We sell class sets to schools and training centres, and they keep asking for a small two-wheel robot car that pupils drive from their own phone over Bluetooth or Wi-Fi, from across a classroom (say 8 m). Pupils must be able to see every part, rewire it without soldering and add their own bits, up to 200 g. The drives must come apart with a screwdriver for a lesson, and we want to supply any worn piece for years. Think 3,000 cars a year, at about 35 euros each to make, with battery and with tooling spread over five years.

It lives in a storage cell 220 x 190 x 150 mm and should stay under 600 g. On a smooth floor I want at least 0.5 m/s with the load on, a 1 in 8 ramp either way, and a full turn inside a maze lane 250 mm wide. It needs three hours of lessons per charge. Kids will slam it from full forward into reverse, and it mustn't end up on its back. One switch has to kill everything that drives, and a shorted wire mustn't cook the battery. It's for dry indoor use.

Schools have drawers full of hobby wheels and drives, so ours must interchange: 5.4 mm shaft, 3.7 mm across the flats, 37 mm long overall, and two M3 bolts 17.5 mm apart, 20 mm from the shaft centre. Their jumper wires are the 2.54 mm kind, and their chargers give 8.4 V, 1 A on a 5.5 x 2.1 mm plug, centre positive. We have laser cutting, press brakes, milling, turning, welding, a paint line, moulding presses and an electronics line in house, and regular suppliers for castings, extrusions, rubber, springs, stampings and die-cut goods.

The designer's answer:

**What the floor, the ramp and the pupils ask**

I allow 0.52 kg for the car and 0.2 kg for its load: 0.72 kg, or 7.1 N. A 1 in 8 ramp is 7.1 degrees. It takes 0.88 N, and rolling at 5 % of the weight takes 0.35 N more. On 33 mm wheels that is 1.23 x 33 / 2 = 20 N mm per wheel. The hard cases are a jammed wheel and a slammed reversal.

**Standing, steering and not tipping**

1. *Two driven wheels and a trailing caster.* A steered axle with an 80 mm wheelbase and 35 degrees of lock turns about a point 80 / tan 35 = 114 mm away. With 82 mm of half width it sweeps a circle of at least 390 mm, too much for the 250 mm lane. A balancing car turns on the spot, but falls over whenever a pupil's program stops. Two wheels at different speeds also turn on the spot, and a bought 25 mm swivel caster carries the tail.

2. *Skids ahead of the axle.* I estimate the empty car's mass centre at 24 mm behind the axle and 48 mm high, so braking above 24/48 = 0.5 g lifts the caster. The stalled motors can push with 2 x 110 / 33 = 6.7 N, so this will happen. Each side of the frame therefore ends in a skid, 6 mm above the floor and reaching 39 mm ahead of the axle. It touches at about 11 degrees of pitch and moves the tipping line about 30 mm forward, which raises the limit to about 1 g. A lower skid, or a longer one at this height, would catch sooner, but would use up the clearance that the ramp needs.

**One folded sheet as frame**

3. *Steel DC01, 1.21 mm, with a 105 x 130 mm deck and two flanges folded down.* A flat acrylic deck needs separate motor brackets and cracks when dropped. A moulded tray would need the largest mould of the car. At 35 euros and 3,000 a year, a laser-cut blank with two bends and no tool is the better buy. It weighs 176 cm² x 0.121 cm x 7.85 = 167 g, which the 600 g limit allows, so dearer aluminium isn't needed.

4. *A field of 4 mm holes*, staggered at 14 x 7 mm, takes cable ties and pupils' additions. A strip about 26 mm wide between the electronics is left for the load; plugs and supply leads cross its left half, so a tall load goes on the right.

**A drive that can be opened**

5. *Own gearboxes on bought 130-size brushed motors.* A complete bought gearmotor would be cheaper, but we couldn't promise its gears as spares. The bolts and shaft follow the hobby pattern.

6. *Ratio 48:1.* The motor turns at about 9,600 rpm and the wheel should turn at 200. Four stages do it: 24/8 x 36/9 x 27/18 x 32/12. A single worm would lose much of the power. The first stage is a crown wheel, so the motors lie along the car and leave room between them for the battery. The other three share one centre distance of 11.25 mm, so two axles carry all their gears.

7. *Strength.* Each wheel gives 40 N mm lasting and 110 N mm at stall. The last mesh carries 110 / 8.2 = 13.4 N at stall. Over a 2.4 mm face at module 0.5, with a form factor of 0.3, that is 37 MPa in the 12-tooth pinion: acceptable in acetal for short stalls, and 14 MPa at the lasting torque.

8. *Bearings.* The shaft runs in plain greased holes in the ABS shells with 0.2 mm play. Each wheel carries about 2.5 N, or 3.5 N when the caster lifts, so ball bearings aren't worth their price.

9. *Wheels.* An ABS rim slides on the flats, and four small ribs are crushed to hold it. The 66 mm rubber tyre is stretched on by 3 %.

**Power, heat and loose wires**

10. *Battery.* A two-cell 7.4 V, 2.2 Ah pack holds 16.3 Wh; at 4 W that is 4.1 hours. It has its own protection board and a 3 A resettable fuse.

11. *Motor driver.* An L298N chip gives 2 A per motor against 1.2 A stalled; a slammed reversal can briefly draw nearly twice the stall current, which is still to be tested. A MOSFET bridge would run cooler, but the L298N, with its through-hole leads, can be replaced by hand. It costs about 2 V, leaving 5.4 V at the motors, and 0.8 W of heat while driving. The aluminium sink has about 30 cm²; at 10 W/m²K it warms by some 27 K.

12. *Controller.* An ESP32 board has both radios. It plugs across two 170-point breadboards, which leaves free holes beside its pins for jumper wires.

13. *Leads.* The motor and signal wires loop freely above the deck, tied once on each side, so that pupils can trace them. The rocker switch sits in the supply lead, ahead of driver and controller. The charging socket hangs on its lead, and a tie through the left flange takes the pull.

**How each family is made**

- Chassis: laser-cut, folded, drilled for the clinch studs, powder-coated. Slots at the flange ends relieve the bends.
- Gearbox shells, gears, shafts, straps and rims: injection-moulded. At 6,000 of each a year the small moulds pay, and they ask for draft, even walls and gates clear of teeth.
- Tyres: compression-moulded and stripped off a core.
- Heat sink: sawn from an extruded profile, tapped, reamed, anodised.
- Boards: etched, placed and soldered in house. Foam pads: die-cut.
- Bought: motors, gear pins, caster, standoffs, pack, breadboards, switch, connectors, ties, fasteners.

**Order of assembly**

1. Press the pinion on the motor. Press the gear pin into the gearbox cover; add output shaft, small cluster, large cluster, motor and crown wheel. Close with the base, drive two screws, hook on the strap and solder the plugs to the tags.
2. Press the studs into the chassis. Bolt on the gearmotors, then the standoffs and caster.
3. Strap the pack under the deck.
4. Stick down the driver and breadboards; plug in the controller.
5. Connect the leads, fit the switch and battery socket, and tie the loops clear of the tyres.
6. Plug in the pack, so that nothing is wired live, and push on the wheels.

To open a drive, pull the wheel, undo two M3 bolts with their lock nuts, unhook the strap and undo two screws.

**Check against the brief**

- Storage cell: met. About 192 x 166 x 127 mm, over the charging socket and wire loops.
- Under 600 g: met on estimate. The program's round estimate is 470 g; adding up the pieces gives about 520 g.
- 200 g load: met, 2 N on the deck; a tall load must keep to the right half of its strip.
- 0.5 m/s: met by calculation. 0.65 m/s loaded, about 0.54 m/s with the pack down to 6.5 V. Below about 6.2 V, when the pack is nearly empty, it drops under 0.5.
- Ramp: torque met, 20 of 40 N mm. The skids clear 11 degrees, or about 9 with 1 mm of tyre sag. The hanging charging socket brushes the ramp unless it is tucked up. One more cable tie must hold it up on the frame.
- 250 mm lane: met, about 224 mm swept.
- Three hours: met by calculation, 4.1.
- Slammed reversal: to be tested. The car will pitch past the skids' first touch before it falls back. As 6.7 N on the empty car's 5.1 N is 1.3 g, above the 1 g limit, the skids must reach further ahead, rising toward their tips to stay clear of the ramp.
- One switch: met. It cuts both drives and the controller.
- Shorted wire: protection and fuse are in the pack; to be tested.
- Phone range: to be tested.
- Interchange: missed in part. Bolts and shaft length are met; the fit of hobby wheels and drives is to be tested. For the mould, our shaft's flats taper from 3.7 to 3.56 mm at the tip, and our hub's slot tapers with them. A straight 3.7 mm shaft would jam in that slot, so both must be moulded without taper; ejection is to be tested.
- Jumper wires: met. Charger: met in plug size and rating; the polarity of the bought socket's lead is to be tested.
- Opening with a screwdriver: missed in part. The shells need only a screwdriver, but the two lock nuts that hold each drive on the frame also need a 5.5 mm spanner. On each drive, a steel strip with two self-locking press nuts must replace the loose ones.
- Spares: met. Each piece is our own or a standard bought part, but a new motor has to be soldered to its plugs.
- Every part in view: missed in part. The boards and wires are open, but the gears show only when a drive is opened. The shells must be moulded in clear ABS, after a test with the grease.
- Rewiring without soldering: met for the signals and for the motor leads at the driver. The motor tags and the switch are soldered. These leads must push on instead; motors, spares too, then come with header pins on their tags.
- 35 euros: not costed. The untooled chassis, brushed motors, plain bearings and standard bought parts serve it.

Not acceptable: nothing limits the current of one stalled motor, so a jammed wheel must be switched off soon. With both stalled, the driver makes 4.8 W, more than its sink can carry for long: some 160 K of warming would burn fingers. Each motor needs its own resettable fuse on the driver board; rating and tripping time are to be tested.

Weak spots that I accept: there are no encoders, so the car drifts from a straight line. The free wire loops can snag.

Open points, not yet in the model that follows:

- Holding up release: motor fuses, longer skids, untapered shaft and slot, nut strips, push-on leads, socket tie, clear shells.

design.py (build123d, millimetres) builds the pieces and their assembly, and ends with product, the parts list, where each made piece names the folder of its shop programs. Its other words: bodies: what moves as one, the first standing still; joins: how the copies of a body hold; joints: a tree, each at 0 in the pose drawn; holds_by: the pair that keeps a setting, or hand, or load; couples: gears, screws, belts and cables; rolls: how it runs on the floor; cables: drawn only; order: each copy with the way it comes from, and how far; show: about six seconds of the product at work; along: threaded on before the wire is fixed; in_place: wound, tied or threaded where it sits; carries: the load of its use; yearly: how many are made in a year; spec: the ratings, loads, sizes and flows of such a product; drives: what moves each axis; tools: tool points with their payload. Part 1 of 2:

FILE: design.py
"""Two-wheel phone-controlled robot car: folded steel chassis, two 48:1 gearmotors, L298N driver, ESP32 controller."""

from math import acos, asin, cos, degrees, pi, radians, sin, tan

from build123d import *


UP = (Align.CENTER, Align.CENTER, Align.MIN)
DOWN = (Align.CENTER, Align.CENTER, Align.MAX)
DRAFT = 1
FIT_DRAFT = 0.5  # on shafts and in their bores
PLAY, SEAT_PLAY = 0.2, 0.1  # on the diameter of moulded running fits, and of moulded seats
LEAD_IN = 0.3
GRID = 2.54
PIN, PIN_GRIP = 0.64, 0.6  # square post of 2.54 mm headers and jumper wires, and the contact that springs onto it
BOARD_T = 1.6

# Chassis. The axle lies along x at y = 0.
SHEET = 1.21
BEND_R = 1.21
DECK_W, DECK_L, DECK_R = 105, 130, 8
DECK_END = 35.5
UNDERSIDE = 60
DECK_TOP = UNDERSIDE + SHEET
FLANGE_L, FLANGE_DROP, FLANGE_R = 55, 40, 5  # drop and corners
# Each flange ends in a skid, 6 above the floor, which catches the nose at 11 degrees when the car is thrown into reverse
SKID_DROP, SKID_ROOT_Y, SKID_SOLE_YS, SKID_RISE = 54, 5, (23, 47), 18
RELIEF_W, RELIEF_L = 1.3, 3.7  # bend reliefs at the flanges' ends
SPARE_D, SPARE_PITCH, SPARE_ROW, SPARE_FIRST = 4, 14, 7, 23.7
SPARE_COUNTS = (2, 3, 4, 5, 6, 5, 4, 3, 4, 5, 6, 1, 2, 3, 2)  # the last four rows keep clear of the caster's clinch studs
SPARE_HOLES = [((k - (n - 1) / 2) * SPARE_PITCH, SPARE_FIRST - row * SPARE_ROW) for row, n in enumerate(SPARE_COUNTS) for k in range(n)]
SHAFT_HOLE_D, M3_CLEAR = 8, 3.4
ANCHOR_Y, ANCHOR_Z, ANCHOR_SPAN, ANCHOR_SLANT = 20, 37, 6.5, 45  # two holes for the tie that takes the pull on the charging lead

# Gearbox: X runs from the output shaft toward the motor, Z along the output shaft toward the wheel.
BOX_NOSE, BOX_END, BOX_W, BOX_HALF, BOX_R, BOX_EDGE_R = -11.4, 25, 22.5, 9.4, 4.5, 0.8
WALL, ROOT_R = 1.3, 0.5
FLOOR = BOX_HALF - WALL
CRADLE_END, CRADLE_D, CRADLE_HALF = 36.3, 22.3, 8.7
TAB_L, TAB_W, TAB_HOLE_D, TAB_HOLE_X = 5, 5, 2.6, -13.9
BOLT_X, BOLT_SPAN, BOLT_HOLE_D, BOLT_BOSS_D, BOLT_L = 20, 17.5, 3.1, 5, 25  # the TT gearmotor's standard M3 pair
BOLTS = [(BOLT_X, s * BOLT_SPAN / 2) for s in (1, -1)]
SHELL_SCREWS = [(21.9, s * 4.7) for s in (1, -1)]
SCREW_BOSS_D, SCREW_SEAT, SCREW_HEAD_ROOM, SCREW_CLEAR, SCREW_PILOT, SCREW_L = 4, 7.4, 4.2, 2.2, 1.6, 12
PEGS = [(x, s * y) for x, y in ((-8.4, 8.25), (7, 9.3)) for s in (1, -1)]
PEG_D, PEG_L, PEG_BOSS_D, PEG_CORE_D = 1.6, 2, 3.5, 1.4
BUMP_D, BUMP_H = 4, 1.8  # clocks the gearbox in the flange
JOURNAL_BOSS_D, PILOT_H = 7.6, 1  # the outer journal goes on through the flange as its pilot
LUG_X, LUG_L, LUG_W, LUG_H, HOOK_L, HOOK_GAP = 29.6, 1.6, 3.6, 1.8, 0.8, 0.8
STRAP_T, STRAP_W, STRAP_R, STRAP_WEB, STRAP_WINDOW = 0.6, 10.2, 1, 3.1, 4
STRAP_BELLY = (8.3, 3)
STRAP_STRETCH, STRAP_BITE = 0.45, 0.45  # moulded this much short at each hook and at the end cap: each leg is stretched 3 %, and pulls with about 6 N

# Gears, 24/8 x 36/9 x 27/18 x 32/12 = 48. Rows are (teeth, profile shift, tip diameter, root diameter)
# The teeth are long, so that they stay in mesh with all bearing play taken up. Teeth and journals run in grease.
MODULE, PRESSURE, BACKLASH, CENTRES, ROOT_ROUND = 0.5, 20, 0.05, 11.25, 0.12
MOTOR_PINION = (8, 0.4, 5.2, 3.15)
CROWN_TEETH, CROWN_INNER, CROWN_OUTER, CROWN_BACKLASH = 24, 6, 6.9, 0.1
CROWN_PINION, LARGE_WHEEL = (9, 0.45, 5.85, 3.3), (36, -0.45, 19, 16.45)
LARGE_PINION, SMALL_WHEEL = (18, 0.5, 10.55, 8.3), (27, -0.5, 14, 11.75)  # 1.25 of rim between this pinion's teeth and its bore
SMALL_PINION, OUTPUT_WHEEL = (12, 0.45, 7.4, 5.1), (32, 0.09, 17.2, 14.9)
CROWN_Z = (-3.95, -2.75, -1.75, 3)  # back, tooth root, tooth tip, end of its pinion
LARGE_Z = (-1.2, 0.6, 5)  # back, face, end of its pinion
SMALL_Z = (3.1, 4.7, 7.5)
OUTPUT_Z = (5.1, 7.5, 7.8)  # back, face, thrust collar
END_FLOAT = 0.1
WEB_DEPTH, LARGE_WEB, SMALL_WEB, OUTPUT_WEB = 0.5, (4.4, 6.8), (3.2, 4.6), (4, 6)  # radii of the sunk webs; the clusters' gates lie in theirs, where a stub touches nothing
GEAR_PIN_D, GEAR_PIN_L, GEAR_PIN_TOP, GEAR_PLAY = 2, 18, 10.2, 0.15
GEAR_PIN_Z = GEAR_PIN_TOP - GEAR_PIN_L
GEAR_PIN_PRESS, GEAR_PIN_SPARE = 0.03, 0.6  # pressed home in the cover; the base's socket is deeper than the longest ISO 2338 pin
SHAFT_D, SHAFT_FLATS, SHAFT_L, FLAT_L, SHAFT_CORE_D, COLLAR_D = 5.4, 3.7, 37, 8, 1.6, 7.4  # the TT gearmotor's standard shaft
FLAT_Z = SHAFT_L / 2 - FLAT_L
PINION_Z = (2.6, 5.2, 9.3)  # hub, teeth, end, from the motor's face
PINION_HUB_D, PRESS = 3.6, 0.06

# 130-size motor: z along its shaft from the front face, flats square to y.
MOTOR_D, MOTOR_FLATS, MOTOR_L, CAN_L, CAN_T = 20, 15, 25, 20.5, 0.5
MOTOR_SHAFT_D, MOTOR_SHAFT_OUT, FRONT_BOSS, REAR_BOSS = 2, 9.5, (6, 1.6), (10, 2)
ARMATURE_D, STACK_Z, COMMUTATOR_D = 13, (-14, -5), 3.2
TAG_X, TAG_Z, TAG_W, TAG_T = 6.4, -22.4, 2.2, 0.3

# Wheel: z along the axle, outward, from the middle of the tread.
TYRE_D, TYRE_W, TYRE_WALL, TREAD_H, TREAD_COUNT = 66, 26, 1.7, 0.8, 24
AXLE_Z = TYRE_D / 2
SHOULDER_Z, BEAD_STRETCH = 11.3, 0.8
CHEVRON_Z, CHEVRON_L, CHEVRON_SLANT = (0.8, 5.6), 5.8, 3.4
SEAM_W, SEAM_H = 0.5, 0.3  # the bead round the middle of the tread
BLOCK_Z, BLOCK_L = (7, 11), 5.6
RIM_R, RIM_BORE_R, BAND_R, BAND_HALF, LIP_R = 25.7, 23.6, 26.6, 10.8, 22.8
SPOKES, SPOKE_Z, WINDOW_R, WINDOW_ANGLE = 5, (9.8, 11.9), (10.6, 22.2), 28.5
DISH_R, DISH_Z, CAP_R, CAP_Z = 8.8, 7.7, 5, 10.9
HUB_R, HUB_END, HUB_CORE_R, SOCKET_L = 4.6, -15.5, 1.5, 6.9
RIB_T, RIB_Z = 1.4, 3
HUB_PLAY, CRUSH_W, CRUSH_BITE, CRUSH_PITCH = 0.06, 0.6, 0.09, 2  # the hub slides on the shaft, and only four V ribs are crushed on the flats: about 50 N on and off
GEARBOX_X = DECK_W / 2 - SHEET - BOX_HALF
WHEEL_Z = SHAFT_L / 2 - SOCKET_L - HUB_END
FLANGE_HOLES = [(-x, AXLE_Z - UNDERSIDE + y, d) for x, y, d in [(0, 0, SHAFT_HOLE_D), (CENTRES, 0, BUMP_D + 0.4), *[(*at, M3_CLEAR) for at in BOLTS]]]
FLANGE_HOLES += [(ANCHOR_Y + r * cos(radians(ANCHOR_SLANT)), ANCHOR_Z - UNDERSIDE + r * sin(radians(ANCHOR_SLANT)), M3_CLEAR) for r in (-ANCHOR_SPAN / 2, ANCHOR_SPAN / 2)]

# 25 mm swivel caster on brass standoffs
CASTER_Y, CASTER_H, CASTER_PLATE, CASTER_T, TRAIL = -70.7, 35, (38, 32), 1.2, 12
CASTER_HOLES = [(x * 15, y * 11.5) for x in (-1, 1) for y in (-1, 1)]
RACE_D, RACE_Z, KINGPIN_D, ROLLER_D, ROLLER_W, RIVET_D = 27, 30.5, 6, 25, 13, 4
STANDOFF_L, STANDOFF_AF, STUD_D, STUD_L, CASTER_SCREW_L = UNDERSIDE - CASTER_H, 5, 3, 8, 8  # flush M3 clinch studs
STANDOFF_SINK = 1  # countersunk at both ends, clear of the stud's plain shank
WASHER_D, WASHER_BORE, WASHER_T = 7, 3.2, 0.5  # wave washers, pressed flat

# Two 18650 cells in a sleeve, strapped under the deck
CELL_D, CELL_L, SLEEVE_T, GUARD_T, LINK_T = 18.4, 65, 0.3, 3, 0.2
CELL_PITCH = CELL_D + 0.6
PACK_H, PACK_L = CELL_D + 2 * SLEEVE_T, CELL_L + GUARD_T + LINK_T + 2 * SLEEVE_T
TIE_YS = (SPARE_FIRST - 3 * SPARE_ROW, SPARE_FIRST - 9 * SPARE_ROW)
PACK_Y, PACK_Z = sum(TIE_YS) / 2, UNDERSIDE - PACK_H / 2
TIE_X, TIE_W, TIE_T, TIE_HEAD, TIE_HEAD_X = 2 * SPARE_PITCH, 3.6, 1.1, (6, 6, 4.5), 25.4
PACK_PAD_XS = (0, 4, 8, 12)  # charge plus and minus, supply minus and plus

# The pack's four-way JST SM plug, and its socket under the deck, clear of the pack's way out
POLES, POLE_PITCH, POLE_W, POLE_GRIP = 4, 2.5, 1.8, 4
INLET, INLET_AT, PACK_PLUG, PLUGGED = (13, 6.4, 18), (-20, 27), (11, 4.2, 14), 7
KEY_X, KEY_W, KEY_H = 3.5, 1.2, 0.5
LATCH_W, LATCH_T, LATCH_GAP, BARB_H, BARB_AT = 4, 0.8, 0.8, 0.6, 3

# Driver module, in the board's own coordinates.
DRIVER_W, DRIVER_HOLES, DRIVER_HOLE_D, DRIVER_Y = 43, 36.75, 3.1, 1.3
PAD_SIZE, PAD_R, PAD_T, PAD_AT, PAD_ANGLE = (48, 30), 1, 4, (-2.3, 3.5), 8
SINK_W, SINK_H, SINK_FACE, SINK_WEB, SINK_FRONT, FIN_T = 23.4, 25, 13.2, 2.2, 5.5, 1
FIN_XS, FIN_R, SCREW_D, SCREW_WEB, CHIP_SCREW_L = (2.6, 7.1), 0.4, 3, 3.5, 5
SINK_PINS, SINK_PIN_D, SINK_PORT_D, SINK_PORT_L, SINK_PORT_WALL = ((-9.4, 15.6), (9.4, 15.6)), 1.5, 2, 6, 0.8  # solder pins in closed, reamed ports
CHIP_W, CHIP_T, CHIP_Z, CHIP_TAB_T, CHIP_TAB_TOP, CHIP_HOLE_Z = 20, 4.5, (4.5, 15.2), 1.6, 22, 19  # Multiwatt 15
CHIP_LEADS = [((k - 7) * GRID / 2, SINK_FACE - CHIP_T - (0 if k % 2 else 2 * GRID)) for k in range(15)]
LEAD_HOLE_D, TERMINAL_HOLE_D = 1, 1.3
TERMINAL_PITCH, TERMINAL_DEEP, TERMINAL_H, CAGE, CAGE_FLOOR = 5, 7.6, 10, (3.8, 4.6, 5.4), 3.3
TERMINALS = {"left": (-17.6, -7.7, -90, 2), "right": (17.6, -7.7, 90, 2), "supply": (-8, -17.6, 0, 3)}  # x, y, turn, ways
HEADERS = {"inputs": (7.7, -18.6, 0, 4), "enable A": (1.3, -17.33, 90, 2), "enable B": (14.1, -17.33, 90, 2), "regulator": (-10.6, -11.8, 0, 2)}
HEADER_H, POST_L, TAIL_L = 2.5, 6, 3
CANS, CAN_D, CAN_H, CAN_BASE = ((-7, -5.1), (7, -10.7)), 8, 10, (8.3, 2)

# Breadboards and the 30-pin controller.
BREAD_W, BREAD_L, BREAD_H, BREAD_ROWS, BREAD_SKIN, BACKING_T = 35, 46, 9, 17, 1.2, 1
BREAD_X, BREAD_Y = 8.5 * GRID, CASTER_Y
BREAD_TOP = DECK_TOP + BACKING_T + BREAD_H
CLIP_L, CLIP_W, CLIP_H, CLIP_T, CLIP_GAP = 12.2, 1.6, 7.6, 0.2, 0.4
CLIPS = [(s * 3.5 * GRID, (8 - row) * GRID) for s in (-1, 1) for row in range(BREAD_ROWS)]
MCU_W, MCU_L, MCU_R, MCU_HOLES, MCU_HOLE_D, MCU_PINS, MCU_ROWS = 28.5, 51.5, 2.5, (23.2, 46.4), 3, 15, 10 * GRID
MCU_SHIFT = 2.1  # the middle of the pin rows lies this far from the board's middle, toward the aerial
RADIO, SHIELD = (18, 25.5, 0.8), (15.8, 17.6, 2.3)  # ESP32-WROOM-32
RADIO_Y = (MCU_L - RADIO[1]) / 2

# Jumper plugs, switch, charging socket and leads.
PLUG_W, PLUG_L, PLUG_PIN_L, WIRE_D, SUPPLY_D = 2.5, 14, 6.5, 1.3, 1.7
SWITCH_X, BEZEL, SWITCH_BODY, ROCKER_TILT, SWITCH_TAGS, SWITCH_TAG_L = -38, (21, 15, 2), (19, 12.7, 11), 15, (0, -6), 6
SWITCH_Y, SWITCH_DIMPLES, SWITCH_DIMPLE_D = 32.5, ((-3.8, -1.6), (3.8, -1.6), (-5.8, -8), (5.8, -8)), 1.6
TAPE_SIZE, TAPE_T = (18, 10), 1.5  # foam tape under the switch and the battery socket
SOCKET_D, SOCKET_BODY_L, RELIEF_RIBS, BARREL, CENTRE_PIN_D = 10.5, 16, (8.8, 8.2, 7.6, 7), (5.6, 10), 2  # for a 5.5 x 2.1 plug
RIB_PITCH = 2.5
SOCKET_NOSE, GRIP_GROOVES, GRIP_PITCH = (10, 7), 5, 1.3
SOCKET_FLOOR = RIB_PITCH * len(RELIEF_RIBS) + SOCKET_BODY_L - BARREL[1] - 2
SOCKET_TAIL, SOCKET_WAY = (-46.5, 70, 12), (0.13, 1, 0)
BUNDLE_D, SMALL_TIE_W, SMALL_TIE_T, SMALL_TIE_HEAD = 5.6, 2.5, 0.9, (3.8, 4.6, 4.4)


def polar(radius, angle):
    return radius * cos(angle), radius * sin(angle)


def row_of(count, pitch):
    return [(k - (count - 1) / 2) * pitch for k in range(count)]


def half_tooth(gear, radius):
    """Half the angle that an involute tooth takes at this radius."""
    teeth, shift, *_ = gear
    pressure = radians(PRESSURE)
    there = acos(min(MODULE * teeth / 2 * cos(pressure) / radius, 1))
    return (pi / 2 + 2 * shift * tan(pressure) - BACKLASH / MODULE / 2) / teeth + tan(pressure) - pressure - tan(there) + there


def gear_outline(gear, gap_first=False):
    """Involute teeth with round roots, with a tooth or a gap on +X."""
    teeth, _, tip_d, root_d = gear
    root, tip = root_d / 2, tip_d / 2
    heel = root + ROOT_ROUND
    foot = max(heel, MODULE * teeth / 2 * cos(radians(PRESSURE)))
    pitch = 2 * pi / teeth
    with BuildSketch() as outline:
        with BuildLine():
            for k in range(teeth):
                middle = (k + gap_first / 2) * pitch
                for side in (-1, 1):
                    ThreePointArc(*[polar(r, middle + side * half_tooth(gear, r)) for r in (foot, (2 * foot + tip) / 3, tip)])
                    if foot > heel:
                        Line(*[polar(r, middle + side * half_tooth(gear, foot)) for r in (heel, foot)])
                Line(*[polar(tip, middle + side * half_tooth(gear, tip)) for side in (-1, 1)])
                ThreePointArc(polar(heel, middle + half_tooth(gear, foot)), polar(root, middle + pitch / 2), polar(heel, middle + pitch - half_tooth(gear, foot)))
        make_face()
    return outline.sketch


def sunk_web(radii):
    """The ring that is taken out of a wheel's face at z = 0."""
    inner, outer = radii
    with BuildPart() as ring:
        with BuildSketch(Plane.XZ):
            with Locations(((inner + outer) / 2, 0)):
                Trapezoid(outer - inner, WEB_DEPTH, 80, align=(Align.CENTER, Align.MIN))
        revolve(axis=Axis.Z)
    return ring.part


def flatted(diameter, flats):
    """A circle with two flats square to Y."""
    with BuildSketch() as outline:
        Circle(diameter / 2)
        Rectangle(2 * diameter, flats, mode=Mode.INTERSECT)
    return outline.sketch


def gearbox_outline(inset=0):
    with BuildSketch() as outline:
        with Locations(((BOX_NOSE + BOX_END) / 2, 0)):
            Rectangle(BOX_END - BOX_NOSE - 2 * inset, BOX_W - 2 * inset)
        fillet(outline.vertices().group_by(Axis.X)[0], BOX_R - inset)
    return outline.sketch


def boss(diameter, height, draft=DRAFT):
    """A round boss that widens from its free end at z = 0 to its root."""
    with BuildPart() as post:
        Cone(diameter / 2, diameter / 2 + height * tan(radians(draft)), height, align=UP)
    return post.part


def bore(diameter, height):
    """A cored hole that has this diameter at its far end, and widens toward z = 0."""
    with BuildPart() as pin:
        Cone(diameter / 2 + height * tan(radians(FIT_DRAFT)), diameter / 2, height, align=UP)
    return pin.part


def mouth(diameter):
    """The lead-in of a hole that starts at z = 0."""
    with BuildPart() as cone:
        Cone(diameter / 2 + LEAD_IN, diameter / 2 - LEAD_IN, 2 * LEAD_IN, align=UP)
    return cone.part


def journal_d(from_flats):
    """The output shaft thickens by its draft from the flats toward the gear."""
    return SHAFT_D + 2 * from_flats * tan(radians(FIT_DRAFT))


def flange_outline():
    """Below the bend: X runs toward the driver end, and Y up to the deck's underside."""
    half, (heel, toe) = FLANGE_L / 2, SKID_SOLE_YS
    with BuildSketch() as outline:
        Polygon((-half, -BEND_R), (-half, -FLANGE_DROP), (SKID_ROOT_Y, -FLANGE_DROP), (heel, -SKID_DROP), (toe, -SKID_DROP), (half, SKID_RISE - SKID_DROP), (half, -BEND_R), align=None)
        fillet(outline.vertices().sort_by(Axis.Y)[:-2], FLANGE_R)
    return outline.sketch


def make_chassis():
    """Deck with its underside at z = 0, and a flange folded down on each side."""
    edge = DECK_W / 2
    with BuildPart() as chassis:
        with BuildSketch():
            with Locations((0, DECK_END - DECK_L / 2)):
                RectangleRounded(DECK_W, DECK_L, DECK_R)
            with GridLocations(DECK_W, 1, 2, 1):
                Rectangle(2 * (BEND_R + SHEET), FLANGE_L, mode=Mode.SUBTRACT)
            with GridLocations(DECK_W, FLANGE_L + RELIEF_W, 2, 2):
                SlotOverall(2 * RELIEF_L, RELIEF_W, mode=Mode.SUBTRACT)
            with Locations(*SPARE_HOLES):
                Circle(SPARE_D / 2, mode=Mode.SUBTRACT)
            with Locations(*[(x, CASTER_Y + y) for x, y in CASTER_HOLES]):
                Circle(STUD_D / 2, mode=Mode.SUBTRACT)
        extrude(amount=SHEET)
        for side in (-1, 1):
            with BuildSketch(Plane.XZ):
                with Locations((side * (edge - SHEET - BEND_R), -BEND_R)):
                    Circle(BEND_R + SHEET)
                    Circle(BEND_R, mode=Mode.SUBTRACT)
                    Rectangle(5, 5, align=(Align.MIN if side > 0 else Align.MAX, Align.MIN), mode=Mode.INTERSECT)
            extrude(amount=FLANGE_L / 2, both=True)
            with BuildSketch(Plane.YZ.offset(side * (edge - SHEET / 2))):
                add(flange_outline())
                for y, z, d in FLANGE_HOLES:
                    with Locations((y, z)):
                        Circle(d / 2, mode=Mode.SUBTRACT)
            extrude(amount=SHEET / 2, both=True)
    return chassis.part


def gearbox_half(shaft_boss_z, pin_boss_z):
    """What base and cover share. The parting face is z = 0; the bosses end at the heights given."""
    with BuildPart() as half:
        extrude(gearbox_outline(), amount=BOX_HALF, taper=DRAFT)
        fillet(half.edges().group_by(Axis.Z)[-1], BOX_EDGE_R)
        extrude(Plane.YZ.offset(BOX_END - WALL / 2) * flatted(CRADLE_D, 2 * CRADLE_HALF), amount=CRADLE_END - BOX_END + WALL / 2)
        split(bisect_by=Plane.XY)
        with Locations((BOX_NOSE - TAB_L, 0)):
            Box(TAB_L + WALL / 2, TAB_W, WALL, align=(Align.MIN, Align.CENTER, Align.MIN))
        with BuildPart(mode=Mode.SUBTRACT) as room:
            extrude(gearbox_outline(WALL), amount=FLOOR, taper=DRAFT)
            fillet(room.edges().group_by(Axis.Z)[-1], ROOT_R)
            for places, diameter in ((BOLTS, BOLT_BOSS_D), (SHELL_SCREWS, SCREW_BOSS_D), (PEGS, PEG_BOSS_D)):
                with Locations(*places):
                    add(boss(diameter, BOX_HALF), mode=Mode.SUBTRACT)
            with Locations((0, 0, shaft_boss_z)):
                add(boss(JOURNAL_BOSS_D, BOX_HALF), mode=Mode.SUBTRACT)
            with Locations((CENTRES, 0, pin_boss_z)):
                add(boss(GEAR_PIN_D + 2 * WALL, BOX_HALF), mode=Mode.SUBTRACT)
        with BuildPart(mode=Mode.SUBTRACT):
            extrude(Plane.YZ.offset(BOX_END - 1) * flatted(MOTOR_D + PLAY, MOTOR_FLATS + SEAT_PLAY), amount=MOTOR_L)
            split(bisect_by=Plane((BOX_END, 0, MOTOR_FLATS / 2), z_dir=(1, 0, -tan(radians(DRAFT)))))
        with BuildSketch(Plane.YZ.offset(BOX_END)):
            Circle((FRONT_BOSS[0] + SEAT_PLAY) / 2)
        extrude(amount=-FRONT_BOSS[1] - SEAT_PLAY, mode=Mode.SUBTRACT)
        # Hook for the motor strap, with a window under it for the mould's steel.
        with BuildSketch(Plane.XZ):
            with Locations((LUG_X, CRADLE_HALF)):
                Polygon((0, 0), (LUG_L, 0), (LUG_L - 0.5, LUG_H), (-HOOK_L, LUG_H), (-HOOK_L, HOOK_GAP), (0, HOOK_GAP), align=None)
        extrude(amount=LUG_W / 2, both=True)
        with Locations((LUG_X, 0, CRADLE_HALF)):
            Box(HOOK_L + 0.4, LUG_W + 0.4, 2 * WALL, align=(Align.MAX, Align.CENTER, Align.MAX), mode=Mode.SUBTRACT)
        add(bore(journal_d(FLAT_Z - BOX_HALF) + PLAY, BOX_HALF), mode=Mode.SUBTRACT)
        with Locations((0, 0, shaft_boss_z)):
            add(mouth(journal_d(FLAT_Z - shaft_boss_z) + PLAY), mode=Mode.SUBTRACT)
        with Locations((CENTRES, 0, pin_boss_z)):
            add(mouth(GEAR_PIN_D + SEAT_PLAY), mode=Mode.SUBTRACT)
        with Locations((TAB_HOLE_X, 0)):
            Hole(TAB_HOLE_D / 2)
    return half.part


def make_gearbox_base():
    with BuildPart() as base:
        add(gearbox_half(END_FLOAT - LARGE_Z[0], END_FLOAT - CROWN_Z[0]))
        with Locations((CENTRES, 0)):
            Cylinder((GEAR_PIN_D + SEAT_PLAY) / 2, GEAR_PIN_SPARE - GEAR_PIN_Z, align=UP, mode=Mode.SUBTRACT)
        with Locations(*BOLTS):
            add(bore(BOLT_HOLE_D, BOX_HALF), mode=Mode.SUBTRACT)
        with Locations(*SHELL_SCREWS):
            add(bore(SCREW_PILOT - 0.1, FLOOR - 1), mode=Mode.SUBTRACT)
        with Locations(*PEGS):
            Cylinder(PEG_D / 2, PEG_L, align=DOWN)
        chamfer(base.edges().group_by(Axis.Z)[0], LEAD_IN)
        with Locations(*[(*at, WALL) for at in PEGS]):
            add(boss(PEG_CORE_D, BOX_HALF, FIT_DRAFT), mode=Mode.SUBTRACT)
    return base.part


def make_gearbox_cover():
    with BuildPart() as cover:
        add(gearbox_half(OUTPUT_Z[2] + END_FLOAT, SMALL_Z[2] + END_FLOAT))
        with Locations((CENTRES, 0, BOX_HALF)):
            Cylinder(BUMP_D / 2, BUMP_H, align=UP)
        chamfer(cover.edges().group_by(Axis.Z)[-1], LEAD_IN)
        with Locations((0, 0, BOX_HALF)):
            Cone(JOURNAL_BOSS_D / 2, JOURNAL_BOSS_D / 2 - PLAY, PILOT_H, align=UP)
        add(bore(journal_d(FLAT_Z - BOX_HALF - PILOT_H) + PLAY, BOX_HALF + PILOT_H), mode=Mode.SUBTRACT)
        with Locations((CENTRES, 0)):
            Cylinder((GEAR_PIN_D - GEAR_PIN_PRESS) / 2, GEAR_PIN_TOP, align=UP, mode=Mode.SUBTRACT)
        with Locations(*[(*at, SCREW_SEAT - WALL) for at in SHELL_SCREWS]):
            add(boss(SCREW_HEAD_ROOM + 1.6, FLOOR - SCREW_SEAT + WALL + 0.2))
        with Locations(*BOLTS):
            add(bore(BOLT_HOLE_D, BOX_HALF), mode=Mode.SUBTRACT)
        with Locations(*SHELL_SCREWS):
            add(bore(SCREW_CLEAR, SCREW_SEAT), mode=Mode.SUBTRACT)
            with Locations((0, 0, SCREW_SEAT)):
                Cylinder(SCREW_HEAD_ROOM / 2, BOX_HALF, align=UP, mode=Mode.SUBTRACT)
        with Locations(*PEGS):
            add(bore(PEG_D + SEAT_PLAY, 2 * PEG_L), mode=Mode.SUBTRACT)
    return cover.part


def make_motor_pinion():
    hub, teeth, end = PINION_Z
    with BuildPart() as pinion:
        extrude(Plane.XY.offset(teeth) * gear_outline(MOTOR_PINION), amount=end - teeth)
        with Locations((0, 0, hub)):
            Cylinder(PINION_HUB_D / 2, teeth - hub, align=UP)
        Hole((MOTOR_SHAFT_D - PRESS) / 2)
        chamfer(pinion.edges().group_by(Axis.Z)[0].sort_by(SortBy.RADIUS)[0], LEAD_IN)
    return pinion.part


def crown_tooth():
    """At each radius a face-gear tooth is the rack that fits the motor pinion there."""
    _, root, tip, _ = CROWN_Z
    with BuildPart() as tooth:
        for radius in (CROWN_INNER, (CROWN_INNER + CROWN_OUTER) / 2, CROWN_OUTER):
            rolling = radius * MOTOR_PINION[0] / CROWN_TEETH
            slope = tan(acos(MODULE * MOTOR_PINION[0] / 2 * cos(radians(PRESSURE)) / rolling))
            half = pi * radius / CROWN_TEETH - rolling * half_tooth(MOTOR_PINION, rolling) - CROWN_BACKLASH / 2
            with BuildSketch(Plane.YZ.offset(radius)):
                Polygon(*[(side * (half - (z + rolling) * slope), z) for side, z in ((-1, root), (1, root), (1, tip), (-1, tip))], align=None)
        loft(ruled=True)
    return tooth.part


def make_crown_wheel():
    back, root, _, end = CROWN_Z
    with BuildPart() as crown:
        with Locations((0, 0, back)):
            Cylinder(CROWN_OUTER + 0.1, root - back, align=UP)
        with PolarLocations(0, CROWN_TEETH, start_angle=180 / CROWN_TEETH):
            add(crown_tooth())
        extrude(Plane.XY.offset(root) * gear_outline(CROWN_PINION), amount=end - root)
        Hole((GEAR_PIN_D + GEAR_PLAY) / 2)
        chamfer(crown.faces().sort_by(Axis.Z)[-1].inner_wires()[0].edges(), LEAD_IN)
    return crown.part


def cluster(wheel, pinion, heights, on_pin, hole, web):
    """On the gear pin, each gear turns a gap toward the output shaft. The axle enters at the pinion's end."""
    back, face, end = heights
    with BuildPart() as gears:
        for gear, low, high in ((wheel, back, face), (pinion, face, end)):
            extrude(Plane.XY.offset(low) * gear_outline(gear, on_pin and gear[0] % 2 == 0), amount=high - low)
        with Locations((0, 0, back)):
            add(hole, mode=Mode.SUBTRACT)
            add(sunk_web(web), mode=Mode.SUBTRACT)
        chamfer(gears.faces().sort_by(Axis.Z)[-1].inner_wires()[0].edges(), LEAD_IN)
    return gears.part


def make_large_cluster():
    return cluster(LARGE_WHEEL, LARGE_PINION, LARGE_Z, False, boss(journal_d(FLAT_Z + LARGE_Z[0]) + GEAR_PLAY, BOX_HALF, FIT_DRAFT), LARGE_WEB)


def make_small_cluster():
    return cluster(SMALL_WHEEL, SMALL_PINION, SMALL_Z, True, Cylinder((GEAR_PIN_D + GEAR_PLAY) / 2, BOX_HALF, align=UP), SMALL_WEB)


def make_output_shaft():
    back, face, collar = OUTPUT_Z
    with BuildPart() as shaft:
        extrude(Plane.XY.offset(back) * gear_outline(OUTPUT_WHEEL), amount=face - back)
        with Locations((0, 0, face)):
            Cylinder(COLLAR_D / 2, collar - face, align=UP)
        with Locations(Pos(0, 0, face) * Rot(180, 0, 0)):
            add(sunk_web(OUTPUT_WEB), mode=Mode.SUBTRACT)
        for end, journal in ((Plane.XY, FLAT_Z - collar), (Plane.XY.rotated((180, 0, 0)), FLAT_Z + back)):
            with Locations(end.offset(FLAT_Z - journal)):
                add(bore(journal_d(-FLAT_L), journal + FLAT_L))
        with BuildSketch(Plane.YZ):
            tip = (SHAFT_FLATS - SHAFT_D + journal_d(-FLAT_L)) / 2
            Polygon((SHAFT_FLATS / 2, FLAT_Z), (SHAFT_D, FLAT_Z), (SHAFT_D, SHAFT_L / 2), (tip, SHAFT_L / 2), align=None)
            mirror(about=Plane.YZ)
            mirror(about=Plane.XZ)
        extrude(amount=SHAFT_D, both=True, mode=Mode.SUBTRACT)
        chamfer(shaft.edges().group_by(Axis.Z)[0] + shaft.edges().group_by(Axis.Z)[-1], LEAD_IN)
        with Locations(Location(), Rot(180, 0, 0)):
            add(boss(SHAFT_CORE_D, SHAFT_L / 2, FIT_DRAFT), mode=Mode.SUBTRACT)
    return shaft.part


def strap_line():
    """The corners of the strap's inner face, as it lies taut: along the cradle, down over the motor's tags and round the end cap."""
    end, tag = BOX_END + MOTOR_L - STRAP_BITE, BOX_END - TAG_Z + TAG_W / 2
    fall = (CRADLE_HALF - MOTOR_FLATS / 2 - TAG_T) / (tag - CRADLE_END)
    leg = [(0, CRADLE_HALF), (CRADLE_END, CRADLE_HALF), (end, CRADLE_HALF - fall * (end - CRADLE_END))]
    return [(x, -z) for x, z in leg] + leg[::-1]


def make_motor_strap():
    """Clear elastic band round the motor's end cap, stretched onto both hooks; in the gearbox's coordinates."""
    start, end, straight = LUG_X + STRAP_STRETCH - STRAP_WEB, BOX_END + MOTOR_L, MOTOR_FLATS / 2 - STRAP_R
    with BuildPart() as strap:
        with BuildSketch(Plane.XZ) as band:
            Polygon(*strap_line(), align=None)
            fillet(band.vertices().group_by(Axis.X)[-1], STRAP_R)
            inside = band.sketch_local
            offset(amount=STRAP_T, kind=Kind.INTERSECTION)
            add(inside, mode=Mode.SUBTRACT)
        extrude(amount=STRAP_BELLY[0], both=True)
        with BuildSketch(Plane.YZ.offset(start)):
            side = [(STRAP_W / 2, -BOX_HALF), (STRAP_W / 2, -straight), (STRAP_BELLY[0], -STRAP_BELLY[1]), STRAP_BELLY, (STRAP_W / 2, straight), (STRAP_W / 2, BOX_HALF)]
            Polygon(*side, *[(-y, -z) for y, z in side], align=None)
            Circle((REAR_BOSS[0] + PLAY) / 2, mode=Mode.SUBTRACT)
        extrude(amount=end, mode=Mode.INTERSECT)
        with Locations((LUG_X + STRAP_STRETCH + STRAP_WINDOW / 2, 0)):
            Box(STRAP_WINDOW, STRAP_WINDOW, BOX_W, mode=Mode.SUBTRACT)
    return strap.part


def make_rim():
    half, (web, face), (apex, outer) = TYRE_W / 2, SPOKE_Z, WINDOW_R
    with BuildPart() as rim:
        with BuildSketch(Plane.XZ) as section:
            barrel = [(RIM_R, half), (RIM_R + 0.05, BAND_HALF), (BAND_R, BAND_HALF)]
            Polygon(
                (0, face), (0, CAP_Z - 2), (HUB_CORE_R - 0.2, CAP_Z - 2), (HUB_CORE_R + 0.1, HUB_END), (HUB_R - LEAD_IN, HUB_END), (HUB_R, HUB_END + LEAD_IN),
                (HUB_R + 0.3, DISH_Z - 2), (DISH_R + 0.8, DISH_Z - 2), (DISH_R + 1.6, web), (RIM_BORE_R, web), (RIM_BORE_R + 0.35, -half),
                *[(r, -z) for r, z in barrel], (BAND_R + 0.15, 0), *barrel[::-1], (LIP_R + 0.6, half), (LIP_R, face), align=None,
            )
            fillet(section.vertices().filter_by(lambda v: v.Y > 0 and 0 < v.X < RIM_R), ROOT_R)
        revolve(axis=Axis.Z)
        with BuildSketch(Plane.XY.offset(web + 0.5)):
            with PolarLocations((HUB_R + RIM_BORE_R) / 2, SPOKES, start_angle=90):
                Rectangle(RIM_BORE_R - HUB_R + 2, RIB_T)
        extrude(amount=RIB_Z - web - 0.5, taper=DRAFT)
        with BuildSketch(Plane.XZ) as dish:
            Polygon((0, CAP_Z), (CAP_R - 0.4, CAP_Z), (CAP_R, DISH_Z), (DISH_R - 1, DISH_Z), (DISH_R, face), (DISH_R, half), (0, half), align=None)
            fillet(dish.vertices().filter_by(lambda v: v.X > 0 and v.Y < face - 0.5), 2 * ROOT_R)
        revolve(axis=Axis.Z, mode=Mode.SUBTRACT)
        with BuildSketch(mode=Mode.PRIVATE) as window:
            with BuildLine():
                corners = [polar(outer, radians(side * WINDOW_ANGLE)) for side in (-1, 1)]
                Polyline(corners[0], (apex, 0), corners[1])
                ThreePointArc(corners[0], (outer, 0), corners[1])
            make_face()
            fillet(window.vertices(), 1.4)
        with BuildSketch(Plane.XY.offset(face)):
            with PolarLocations(0, SPOKES, start_angle=-90):
                add(window.sketch)
        extrude(amount=web - face - 0.1, taper=10, mode=Mode.SUBTRACT)
        thinner = SHAFT_D - journal_d(SOCKET_L - FLAT_L)
        socket = flatted(SHAFT_D - thinner + HUB_PLAY, SHAFT_FLATS - thinner + HUB_PLAY)
        extrude(Plane.XY.offset(HUB_END) * socket, amount=SOCKET_L, taper=FIT_DRAFT, mode=Mode.SUBTRACT)
        chamfer(rim.faces().sort_by(Axis.Z)[0].inner_wires()[0].edges(), LEAD_IN)
        with BuildSketch(Plane.XY.offset(HUB_END + 2 * LEAD_IN)):
            flats = SHAFT_FLATS - SHAFT_D + journal_d(SOCKET_L - FLAT_L - 2 * LEAD_IN)
            with GridLocations(CRUSH_PITCH, flats + CRUSH_W - 2 * CRUSH_BITE, 2, 2):
                RegularPolygon(CRUSH_W / 2, 4)
        extrude(amount=SOCKET_L - 2 * LEAD_IN, taper=-FIT_DRAFT)
    return rim.part


def make_tyre():
    """A hollow carcass with a spherical crown; its beads are stretched over the rim on both sides of the band."""
    crown, half, bead, (near, far) = TYRE_D / 2 - TREAD_H, TYRE_W / 2, RIM_R - BEAD_STRETCH, CHEVRON_Z
    spread = asin(SHOULDER_Z / crown)
    shoulder = crown * cos(spread)
    with BuildPart() as tyre:
        with BuildSketch(Plane.YZ.offset(shoulder - 1), mode=Mode.PRIVATE) as blocks:
            Polygon((CHEVRON_SLANT - CHEVRON_L / 2, near), (CHEVRON_SLANT + CHEVRON_L / 2, near), (CHEVRON_L / 2, far), (-CHEVRON_L / 2, far), align=None)
            with Locations((0, sum(BLOCK_Z) / 2)):
                Rectangle(BLOCK_L, BLOCK_Z[1] - BLOCK_Z[0])
            mirror(about=Plane.XZ)
        pitch = extrude(blocks.sketch, amount=TYRE_W / 4, mode=Mode.PRIVATE)
        with PolarLocations(0, TREAD_COUNT, start_angle=180 / TREAD_COUNT):
            add(pitch)
        Sphere(TYRE_D / 2, mode=Mode.INTERSECT)
        with BuildSketch(Plane.XZ):
            with BuildLine():
                CenterArc((0, 0), crown, -degrees(spread), 2 * degrees(spread))
                for side in (-1, 1):
                    ThreePointArc((shoulder, side * SHOULDER_Z), (shoulder - 1.1, side * (half - 0.5)), (shoulder - 2.8, side * half))
                    Polyline((shoulder - 2.8, side * half), (bead, side * (half - 0.3)), (bead, 0))
            make_face()
        revolve(axis=Axis.Z)
        Cylinder(crown + SEAM_H, SEAM_W)
        with BuildPart(mode=Mode.SUBTRACT):
            Sphere(crown - TYRE_WALL)
            Cylinder(crown, 2 * (BAND_HALF + 0.1), mode=Mode.INTERSECT)
    return tyre.part


def make_driver_pad():
    with BuildPart() as pad:
        with BuildSketch():
            RectangleRounded(*PAD_SIZE, PAD_R)
        extrude(amount=PAD_T)
    return pad.part


def make_tape_pad():
    with BuildPart() as pad:
        with BuildSketch():
            RectangleRounded(*TAPE_SIZE, PAD_R)
        extrude(amount=TAPE_T)
    return pad.part


def sink_section():
    back = DRIVER_W / 2
    with BuildSketch() as section:
        with Locations((0, SINK_FACE)):
            Rectangle(SINK_W, SINK_WEB, align=(Align.CENTER, Align.MIN))
            Rectangle(2 * FIN_XS[0], SCREW_WEB, align=(Align.CENTER, Align.MIN))
        with Locations(*[(side * x, back) for x in FIN_XS for side in (-1, 1)]):
            Rectangle(FIN_T, back - SINK_FACE, align=(Align.CENTER, Align.MAX))
        with Locations(*[(side * (SINK_W - FIN_T) / 2, back) for side in (-1, 1)]):
            Rectangle(FIN_T, back - SINK_FRONT, align=(Align.CENTER, Align.MAX))
        with Locations(*SINK_PINS):
            Rectangle(SINK_PORT_D + 2 * SINK_PORT_WALL + FIN_T / 2, SINK_PORT_D + 2 * SINK_PORT_WALL)
        fillet(section.vertices(), FIN_R)
    return section.sketch


def make_heat_sink():
    """Six-fin profile, in the driver board's coordinates from its top face."""
    with BuildPart() as sink:
        extrude(sink_section(), amount=SINK_H)
        with BuildSketch(Plane.XZ.offset(-SINK_FACE)):
            with Locations((0, CHIP_HOLE_Z)):
                Circle(SCREW_D / 2)  # M3
        extrude(amount=-SCREW_WEB, mode=Mode.SUBTRACT)
        with Locations(*SINK_PINS):
            Cylinder(SINK_PORT_D / 2, SINK_PORT_L, align=UP, mode=Mode.SUBTRACT)
    return sink.part


def seats(row, pitch):
    """Where the pins of a terminal or a header stand on the board."""
    x, y, turn, ways = row
    return [Location((x, y, 0), turn) * Location((along, 0, 0)) for along in row_of(ways, pitch)]


def make_driver_board():
    with BuildPart() as board:
        with BuildSketch():
            Rectangle(DRIVER_W, DRIVER_W)
            with GridLocations(DRIVER_HOLES, DRIVER_HOLES, 2, 2):
                Circle(DRIVER_HOLE_D / 2, mode=Mode.SUBTRACT)
            with Locations(*CHIP_LEADS, *[at for row in HEADERS.values() for at in seats(row, GRID)]):
                Circle(LEAD_HOLE_D / 2, mode=Mode.SUBTRACT)
            with Locations(*[at for row in TERMINALS.values() for at in seats(row, TERMINAL_PITCH)]):
                Circle(TERMINAL_HOLE_D / 2, mode=Mode.SUBTRACT)
            with Locations(*SINK_PINS):
                Circle((SINK_PIN_D + PLAY) / 2, mode=Mode.SUBTRACT)
        extrude(amount=BOARD_T)
    return board.part


def make_controller_board():
    with BuildPart() as board:
        with BuildSketch():
            RectangleRounded(MCU_W, MCU_L, MCU_R)
            with GridLocations(*MCU_HOLES, 2, 2):
                Circle(MCU_HOLE_D / 2, mode=Mode.SUBTRACT)
            with Locations((0, MCU_SHIFT)), GridLocations(MCU_ROWS, GRID, 2, MCU_PINS):
                Circle(LEAD_HOLE_D / 2, mode=Mode.SUBTRACT)
        extrude(amount=BOARD_T)
    return board.part


# Bought parts.


def make_motor_can():
    with BuildPart() as can:
        extrude(flatted(MOTOR_D, MOTOR_FLATS), amount=-CAN_L)
        chamfer(can.edges().group_by(Axis.Z)[-1], 0.4)
        extrude(Plane.XY.offset(-CAN_T) * flatted(MOTOR_D - 2 * CAN_T, MOTOR_FLATS - 2 * CAN_T), amount=-CAN_L, mode=Mode.SUBTRACT)
        with Locations((0, 0, -CAN_L)), GridLocations(MOTOR_D, 3, 2, 2):
            Box(4 * CAN_T, 1, 2, align=UP, mode=Mode.SUBTRACT)  # slits beside the tabs that hold the cap
        with Locations((0, 0, -2.5)), GridLocations(MOTOR_D, 1, 2, 1):
            Box(4 * CAN_T, 3.5, 0.5, mode=Mode.SUBTRACT)  # lanced stops for the magnets
        Cylinder(FRONT_BOSS[0] / 2, FRONT_BOSS[1], align=UP)
        Hole(MOTOR_SHAFT_D / 2 + 0.02)
    return can.part


def make_motor_magnet():
    with BuildPart() as magnet:
        with BuildSketch(Plane.XZ.rotated((0, 0, -45))):
            with Locations((ARMATURE_D / 2 + 0.4, sum(STACK_Z) / 2)):
                Rectangle((MOTOR_D - ARMATURE_D) / 2 - CAN_T - 0.4, 13, align=(Align.MIN, Align.CENTER))
        revolve(axis=Axis.Z, revolution_arc=90)
    return magnet.part


def make_motor_cap():
    with BuildPart() as cap:
        extrude(Plane.XY.offset(-CAN_L) * flatted(MOTOR_D, MOTOR_FLATS), amount=CAN_L - MOTOR_L)
        fillet(cap.edges().group_by(Axis.Z)[0], 1)
        extrude(Plane.XY.offset(-CAN_L) * flatted(MOTOR_D - 2.4, MOTOR_FLATS - 2.4), amount=CAN_L - MOTOR_L + 1.2, mode=Mode.SUBTRACT)
        with Locations((0, 0, -MOTOR_L)):
            Cylinder(REAR_BOSS[0] / 2, REAR_BOSS[1], align=DOWN)
        Hole(MOTOR_SHAFT_D / 2 + 0.02)
        with Locations(*[(side * (COMMUTATOR_D + TAG_T) / 2, MOTOR_FLATS / 2, TAG_Z) for side in (-1, 1)]):
            Box(TAG_T, 4, TAG_W, mode=Mode.SUBTRACT)
    return cap.part


def make_motor_brush():
    """A leaf on the commutator that goes on outward as the solder tag."""
    x, y = COMMUTATOR_D / 2, MOTOR_FLATS / 2
    with BuildPart() as brush:
        with BuildSketch():
            Polygon((x, -2), (x + TAG_T, -2), (x + TAG_T, y), (TAG_X + 1, y), (TAG_X + 1, y + TAG_T), (x, y + TAG_T), align=None)
        extrude(amount=TAG_W / 2, both=True)
    return brush.part


def make_motor_rotor():
    with BuildPart() as rotor:
        with BuildSketch(Plane.XY.offset(STACK_Z[0])):
            Circle(ARMATURE_D / 2)
            Circle(ARMATURE_D / 2 - 1, mode=Mode.SUBTRACT)
            with PolarLocations(ARMATURE_D / 2, 3, start_angle=60):
                Rectangle(4, 1.8, mode=Mode.SUBTRACT)
            with PolarLocations(ARMATURE_D / 4 - 0.3, 3):
                Rectangle(ARMATURE_D / 2 - 0.6, 1.8)
            Circle(2)
        extrude(amount=STACK_Z[1] - STACK_Z[0])
        with Locations((0, 0, MOTOR_SHAFT_OUT)):
            Cylinder(MOTOR_SHAFT_D / 2, MOTOR_SHAFT_OUT + MOTOR_L + REAR_BOSS[1] + 0.5, align=DOWN)
        chamfer(rotor.edges().group_by(Axis.Z)[-1], 0.2)
        with Locations((0, 0, STACK_Z[1])):
            Cylinder(1.5, -STACK_Z[1] - CAN_T - END_FLOAT, align=UP)  # thrust sleeve
    return rotor.part


def make_motor_winding():
    """Three coils and the commutator."""
    with BuildPart() as winding:
        with BuildSketch(Plane.YZ.offset(2.6), mode=Mode.PRIVATE) as turns:
            with Locations((0, sum(STACK_Z) / 2)):
                RectangleRounded(5, STACK_Z[1] - STACK_Z[0] + 3.6, 1.6)
                Rectangle(1.8, STACK_Z[1] - STACK_Z[0], mode=Mode.SUBTRACT)
        coil = extrude(turns.sketch, amount=2.2, mode=Mode.PRIVATE)
        with PolarLocations(0, 3):
            add(coil)
        with Locations((0, 0, STACK_Z[0] - 1.5)):
            Cylinder(3.6, 1.5, align=DOWN)
            Cylinder(COMMUTATOR_D / 2, MOTOR_L + STACK_Z[0] - 2.8, align=DOWN)
        Hole(MOTOR_SHAFT_D / 2)
    return winding.part


def make_caster_plate():
    """With the upper ball race and the kingpin; z = 0 is the floor."""
    with BuildPart() as plate:
        with BuildSketch(Plane.XY.offset(CASTER_H)):
            RectangleRounded(*CASTER_PLATE, 4)
            with Locations(*CASTER_HOLES):
                Circle(M3_CLEAR / 2, mode=Mode.SUBTRACT)
        extrude(amount=-CASTER_T)
        with BuildSketch(Plane.XZ):
            low = RACE_Z - CASTER_T - END_FLOAT
            Polygon((0, low - 1.2), (4.5, low - 1.2), (4.5, low), (KINGPIN_D / 2, low), (KINGPIN_D / 2, RACE_Z), (RACE_D / 2 - 2, RACE_Z), (RACE_D / 2, CASTER_H - CASTER_T), (0, CASTER_H - CASTER_T), align=None)
        revolve(axis=Axis.Z)
        with Locations((0, 0, CASTER_H)):
            Cone(RACE_D / 2 - 3, RACE_D / 2 - 1, CASTER_H - RACE_Z - CASTER_T, align=DOWN, mode=Mode.SUBTRACT)
    return plate.part


def make_caster_fork():
    inside, axle = ROLLER_W / 2 + 0.5, (-TRAIL, ROLLER_D / 2)
    with BuildPart() as fork:
        with Locations((0, 0, RACE_Z)):
            Cylinder(RACE_D / 2, CASTER_T, align=DOWN)
            Hole(KINGPIN_D / 2 + 0.05)
        with BuildSketch(Plane.YZ.offset(inside), Plane.YZ.offset(-inside - CASTER_T)):
            Polygon((-TRAIL - 4, axle[1]), (-TRAIL + 3, axle[1] - 2.6), (10, RACE_Z - 5), (10, RACE_Z - CASTER_T), (-10, RACE_Z - CASTER_T), align=None)
            with Locations(axle):
                Circle(4.2)
        extrude(amount=CASTER_T)
        with Locations((0, *axle)):
            Cylinder(RIVET_D / 2, 2 * inside, rotation=(0, 90, 0))
        with Locations(*[(side * (inside + CASTER_T + 0.5), *axle) for side in (-1, 1)]):
            Cylinder(3, 1, rotation=(0, 90, 0))
    return fork.part


def make_caster_roller():
    with BuildPart() as roller:
        Cylinder(ROLLER_D / 2, ROLLER_W)
        fillet(roller.edges().filter_by(GeomType.CIRCLE), 3)
        Hole((RIVET_D + PLAY) / 2)
    return roller.part


def make_standoff():
    with BuildPart() as standoff:
        with BuildSketch():
            RegularPolygon(STANDOFF_AF / 2, 6, major_radius=False)
            Circle(1.5, mode=Mode.SUBTRACT)
        extrude(amount=STANDOFF_L)
        with Locations(Location(), Pos(0, 0, STANDOFF_L) * Rot(180, 0, 0)):
            Cone(SCREW_D / 2 + 0.5, SCREW_D / 2, STANDOFF_SINK, align=UP, mode=Mode.SUBTRACT)
    return standoff.part


def make_rod(diameter, length):
    with BuildPart() as rod:
        Cylinder(diameter / 2, length, align=UP)
        chamfer(rod.edges().filter_by(GeomType.CIRCLE), 0.15)
    return rod.part


def make_sink_pin():
    with BuildPart() as pin:
        add(make_rod(SINK_PORT_D + PRESS, SINK_PORT_L - 1.5))
        Cylinder(SINK_PIN_D / 2, TAIL_L, align=DOWN)
    return pin.part


def make_screw(diameter, length, head_d, head_h):
    """Pan head with a cross recess."""
    with BuildPart() as screw:
        Cylinder(head_d / 2, head_h, align=UP)
        fillet(screw.edges().group_by(Axis.Z)[-1], head_h / 2)
        Cylinder(diameter / 2, length, align=DOWN)
        chamfer(screw.edges().group_by(Axis.Z)[0], diameter / 8)
        with BuildSketch(Plane.XY.offset(head_h)):
            Rectangle(diameter, diameter / 4)
            Rectangle(diameter / 4, diameter)
        extrude(amount=-head_h / 2, mode=Mode.SUBTRACT)
    return screw.part


def make_nut():
    """M3, with a nylon insert."""
    with BuildPart() as nut:
        with BuildSketch():
            RegularPolygon(2.75, 6, major_radius=False)
            Circle(1.5, mode=Mode.SUBTRACT)
        extrude(amount=2.4)
        with Locations((0, 0, 2.4)):
            Cone(2.6, 2.2, 1.6, align=UP)
        Hole(SCREW_D / 2)
    return nut.part


def make_spring_washer():
    with BuildPart() as washer:
        Cylinder(WASHER_D / 2, WASHER_T, align=UP)
        Hole(WASHER_BORE / 2)
    return washer.part


def make_pack_sleeve():
    """z runs along the cells, from the end with the leads."""
    with BuildPart() as sleeve:
        with BuildSketch():
            SlotCenterToCenter(CELL_PITCH, PACK_H)
        extrude(amount=PACK_L)
        with BuildSketch(Plane.XY.offset(SLEEVE_T)):
            SlotCenterToCenter(CELL_PITCH, CELL_D)
        extrude(amount=PACK_L - 2 * SLEEVE_T, mode=Mode.SUBTRACT)
        with BuildSketch():
            SlotCenterToCenter(CELL_PITCH, CELL_D / 2)
        extrude(amount=PACK_L, mode=Mode.SUBTRACT)
    return sleeve.part


def make_pack_end(height, thickness):
    with BuildPart() as end:
        with BuildSketch():
            SlotCenterToCenter(CELL_PITCH, height)
        extrude(amount=thickness)
    return end.part

def make_pack_tie():
    """Over the deck, down through two holes and round the pack; z = 0 is the deck's underside."""
    inner, radius = TIE_X - TIE_T / 2, PACK_H / 2
    reach = Vector(inner - CELL_PITCH / 2, radius - SHEET)
    leaves = acos(radius / reach.length) - acos(reach.X / reach.length)
    heel = CELL_PITCH / 2 + radius * tan(pi / 4 - leaves / 2)
    with BuildPart() as tie:
        with BuildSketch(Plane.XZ) as loop:
            Polygon((inner, SHEET), (-inner, SHEET), (-inner, -SHEET), (-heel, -PACK_H), (heel, -PACK_H), (inner, -SHEET), align=None)
            fillet(loop.vertices().group_by(Axis.Y)[0], radius)
            inside = loop.sketch_local
            offset(amount=TIE_T)
            add(inside, mode=Mode.SUBTRACT)
        extrude(amount=TIE_W / 2, both=True)
        with BuildPart() as head:
            with Locations((TIE_HEAD_X, 0, SHEET + TIE_T - 0.2)):
                Box(*TIE_HEAD, align=UP)
            fillet(head.edges().filter_by(Axis.Z), 1.2)
            with Locations((TIE_HEAD_X - 0.3, 0, SHEET + TIE_T + TIE_HEAD[2])):
                Box(2.6, TIE_W + 0.3, 3, mode=Mode.SUBTRACT)
                Box(TIE_T, TIE_W, 3)  # the trimmed tail
    return tie.part


def make_bundle_tie():
    with BuildPart() as tie:
        Cylinder(BUNDLE_D / 2 + SMALL_TIE_T, SMALL_TIE_W)
        with Locations((BUNDLE_D / 2 + 2.2, 0)):
            Box(*SMALL_TIE_HEAD)
        fillet(tie.edges().filter_by(Axis.X), 1)
        Hole(BUNDLE_D / 2)
    return tie.part


def make_anchor_tie():
    """Through two holes in the flange and round the charging lead; x = 0 is the flange's inner face, and the lead runs along z."""
    width = ANCHOR_SPAN - (M3_CLEAR**2 - SMALL_TIE_W**2) ** 0.5
    with BuildPart() as tie:
        with BuildSketch() as loop:
            with Locations((-SHEET, 0)):
                Rectangle(SHEET + SUPPLY_D, width, align=(Align.MIN, Align.CENTER))
            fillet(loop.vertices().group_by(Axis.X)[-1], SUPPLY_D / 2)
            inside = loop.sketch_local
            offset(amount=SMALL_TIE_T)
            add(inside, mode=Mode.SUBTRACT)
        extrude(amount=SMALL_TIE_W / 2, both=True)
        with BuildPart() as head:
            with Locations((SUPPLY_D + SMALL_TIE_T / 2, 0)):
                Box(*SMALL_TIE_HEAD, align=(Align.MIN, Align.CENTER, Align.CENTER))
            fillet(head.edges().filter_by(Axis.X), 1)
            with Locations((SUPPLY_D + SMALL_TIE_T, 0)):
                Box(SMALL_TIE_HEAD[0], 2 * SMALL_TIE_T, SMALL_TIE_W + 0.3, align=(Align.MIN, Align.CENTER, Align.CENTER), mode=Mode.SUBTRACT)
    return tie.part


def make_battery_socket():
    """Its mouth is at z = 0 and its leads leave along +z; the latch's barb is on +y."""
    width, height, length = INLET
    with BuildPart() as socket:
        Box(width, height, length, align=UP)
        Box(PACK_PLUG[0] + PLAY, PACK_PLUG[1] + PLAY, PLUGGED, align=UP, mode=Mode.SUBTRACT)
        chamfer(socket.faces().sort_by(Axis.Z)[0].inner_wires()[0].edges(), LEAD_IN)
        with Locations((KEY_X, PACK_PLUG[1] / 2)):
            Box(KEY_W + PLAY, 2 * KEY_H + PLAY, PLUGGED, align=UP, mode=Mode.SUBTRACT)
        with BuildSketch(Plane.YZ):
            Polygon((height / 2, 1), (height / 2 + BARB_H, BARB_AT), (height / 2, BARB_AT), align=None)
        extrude(amount=LATCH_W / 2, both=True)
        with GridLocations(POLE_PITCH, 1, POLES, 1):
            Box(POLE_W, POLE_W, length, align=UP, mode=Mode.SUBTRACT)
    return socket.part


def make_battery_plug():
    """As it sits in the socket."""
    width, height, length = PACK_PLUG
    back, wall, hook = PLUGGED - length, INLET[1] / 2, BARB_AT + END_FLOAT
    under, over = wall + LATCH_GAP, wall + LATCH_GAP + LATCH_T
    with BuildPart() as plug:
        with Locations((0, 0, back)):
            Box(width, height, length, align=UP)
        with Locations((KEY_X, height / 2, back)):
            Box(KEY_W, 2 * KEY_H, length, align=UP)
        with BuildSketch(Plane.YZ):
            Polygon(
                (height / 2, back), (over, back), (over, hook + 2), (under, hook + 2), (wall + END_FLOAT, hook + 0.5), (wall + END_FLOAT, hook),
                (under, hook), (under, back + 1.5), (height / 2, back + 1.5), align=None,
            )
        extrude(amount=LATCH_W / 2, both=True)
        with Locations((0, 0, back)), GridLocations(POLE_PITCH, 1, POLES, 1):
            Box(POLE_W, POLE_W, length, align=UP, mode=Mode.SUBTRACT)
    return plug.part


def make_battery_contact(male):
    """Pin and sleeve meet at z = 0; the pin's crimp lies toward +z."""
    with BuildPart() as contact:
        if male:
            Box(POLE_W, POLE_W, INLET[2] - PLUGGED - 1, align=UP)
            Box(PIN, PIN, POLE_GRIP, align=DOWN)
        else:
            Box(POLE_W, POLE_W, PACK_PLUG[2] - 1, align=DOWN)
            Box(PIN_GRIP, PIN_GRIP, POLE_GRIP + 1, align=DOWN, mode=Mode.SUBTRACT)
    return contact.part


def make_bridge_leads():
    """The L298N's tab and fifteen leads, in the driver board's coordinates from its top face."""
    middle, foot = SINK_FACE - CHIP_T + 1.6, CHIP_Z[0]
    with BuildPart() as leads:
        with BuildSketch(Plane.XZ.offset(-SINK_FACE)) as tab:
            with Locations((0, foot + 1)):
                Rectangle(CHIP_W - 0.4, CHIP_TAB_TOP - foot - 1, align=(Align.CENTER, Align.MIN))
            chamfer(tab.vertices().group_by(Axis.Y)[-1], 2)
            with Locations((0, CHIP_HOLE_Z)):
                Circle(1.85, mode=Mode.SUBTRACT)
        extrude(amount=CHIP_TAB_T)
        for x, y in CHIP_LEADS:
            with BuildSketch(Plane.YZ.offset(x)):
                knee = foot - (1 if y < middle - GRID else 2)
                Polygon(
                    (y - 0.25, -TAIL_L), (y + 0.25, -TAIL_L), (y + 0.25, knee - 0.8), (middle + 0.25, knee - 0.3), (middle + 0.25, foot + 1.2), (SINK_FACE - 1, foot + 1.2),
                    (SINK_FACE - 1, foot + 1.7), (middle - 0.25, foot + 1.7), (middle - 0.25, knee + 0.2), (y - 0.25, knee - 0.3), align=None,
                )
            extrude(amount=0.35, both=True)
    return leads.part


def make_bridge_body():
    leads = make_bridge_leads()
    with BuildPart() as body:
        with Locations((0, SINK_FACE, CHIP_Z[0])):
            Box(CHIP_W, CHIP_T, CHIP_Z[1] - CHIP_Z[0], align=(Align.CENTER, Align.MAX, Align.MIN))
        chamfer(body.edges().group_by(Axis.Y)[0], 0.4)
        add(leads, mode=Mode.SUBTRACT)
    return body.part


def make_terminal(ways):
    """Screw terminal's housing; the wires come from -y."""
    half = TERMINAL_DEEP / 2
    with BuildPart() as housing:
        with BuildSketch(Plane.YZ):
            Polygon((-half, 0), (half, 0), (half, 6.5), (half - 1.3, TERMINAL_H), (0.9 - half, TERMINAL_H), (-half, 7), align=None)
        extrude(amount=ways * TERMINAL_PITCH / 2, both=True)
        with GridLocations(TERMINAL_PITCH, 1, ways, 1):
            Box(CAGE[0], CAGE[1], CAGE[2] + 2, align=UP, mode=Mode.SUBTRACT)
            Cylinder(1.9, TERMINAL_H, align=UP, mode=Mode.SUBTRACT)
            with Locations((0, -half, CAGE_FLOOR - 1)):
                Box(3.4, half, 4.3, align=UP, mode=Mode.SUBTRACT)
            with Locations((0, half - 0.9, TERMINAL_H)):
                Cylinder(0.45, 3.5, align=DOWN, mode=Mode.SUBTRACT)  # for a test probe
    return housing.part


def make_terminal_cage():
    with BuildPart() as cage:
        with Locations((0, 0, 2)):
            Box(*CAGE, align=UP)
            Cylinder(0.55, 2 + TAIL_L, align=DOWN)
        with Locations((0, 0, CAGE_FLOOR)):
            Box(3, CAGE[1], 2.6, align=UP, mode=Mode.SUBTRACT)
            Cylinder(1.25, CAGE[2], align=UP, mode=Mode.SUBTRACT)
    return cage.part


def make_terminal_screw():
    """M2.5, with its tip at z = 0."""
    with BuildPart() as screw:
        Cylinder(1.25, 4.2, align=UP)
        with Locations((0, 0, 4.2)):
            Cylinder(1.8, 1.5, align=UP)
        with BuildSketch(Plane.XY.offset(5.7)):
            Rectangle(3.6, 0.6)
            Rectangle(0.6, 2.4)
        extrude(amount=-0.7, mode=Mode.SUBTRACT)
    return screw.part


def make_header(ways):
    with BuildPart() as strip:
        with BuildSketch():
            with GridLocations(GRID, 1, ways, 1):
                Polygon(*[(sx * a, sy * b) for sx, sy, pair in ((1, -1, 1), (1, 1, -1), (-1, 1, 1), (-1, -1, -1)) for a, b in ((0.9, GRID / 2), (GRID / 2, 0.9))[::pair]], align=None)
                Rectangle(PIN, PIN, mode=Mode.SUBTRACT)
        extrude(amount=HEADER_H)
    return strip.part
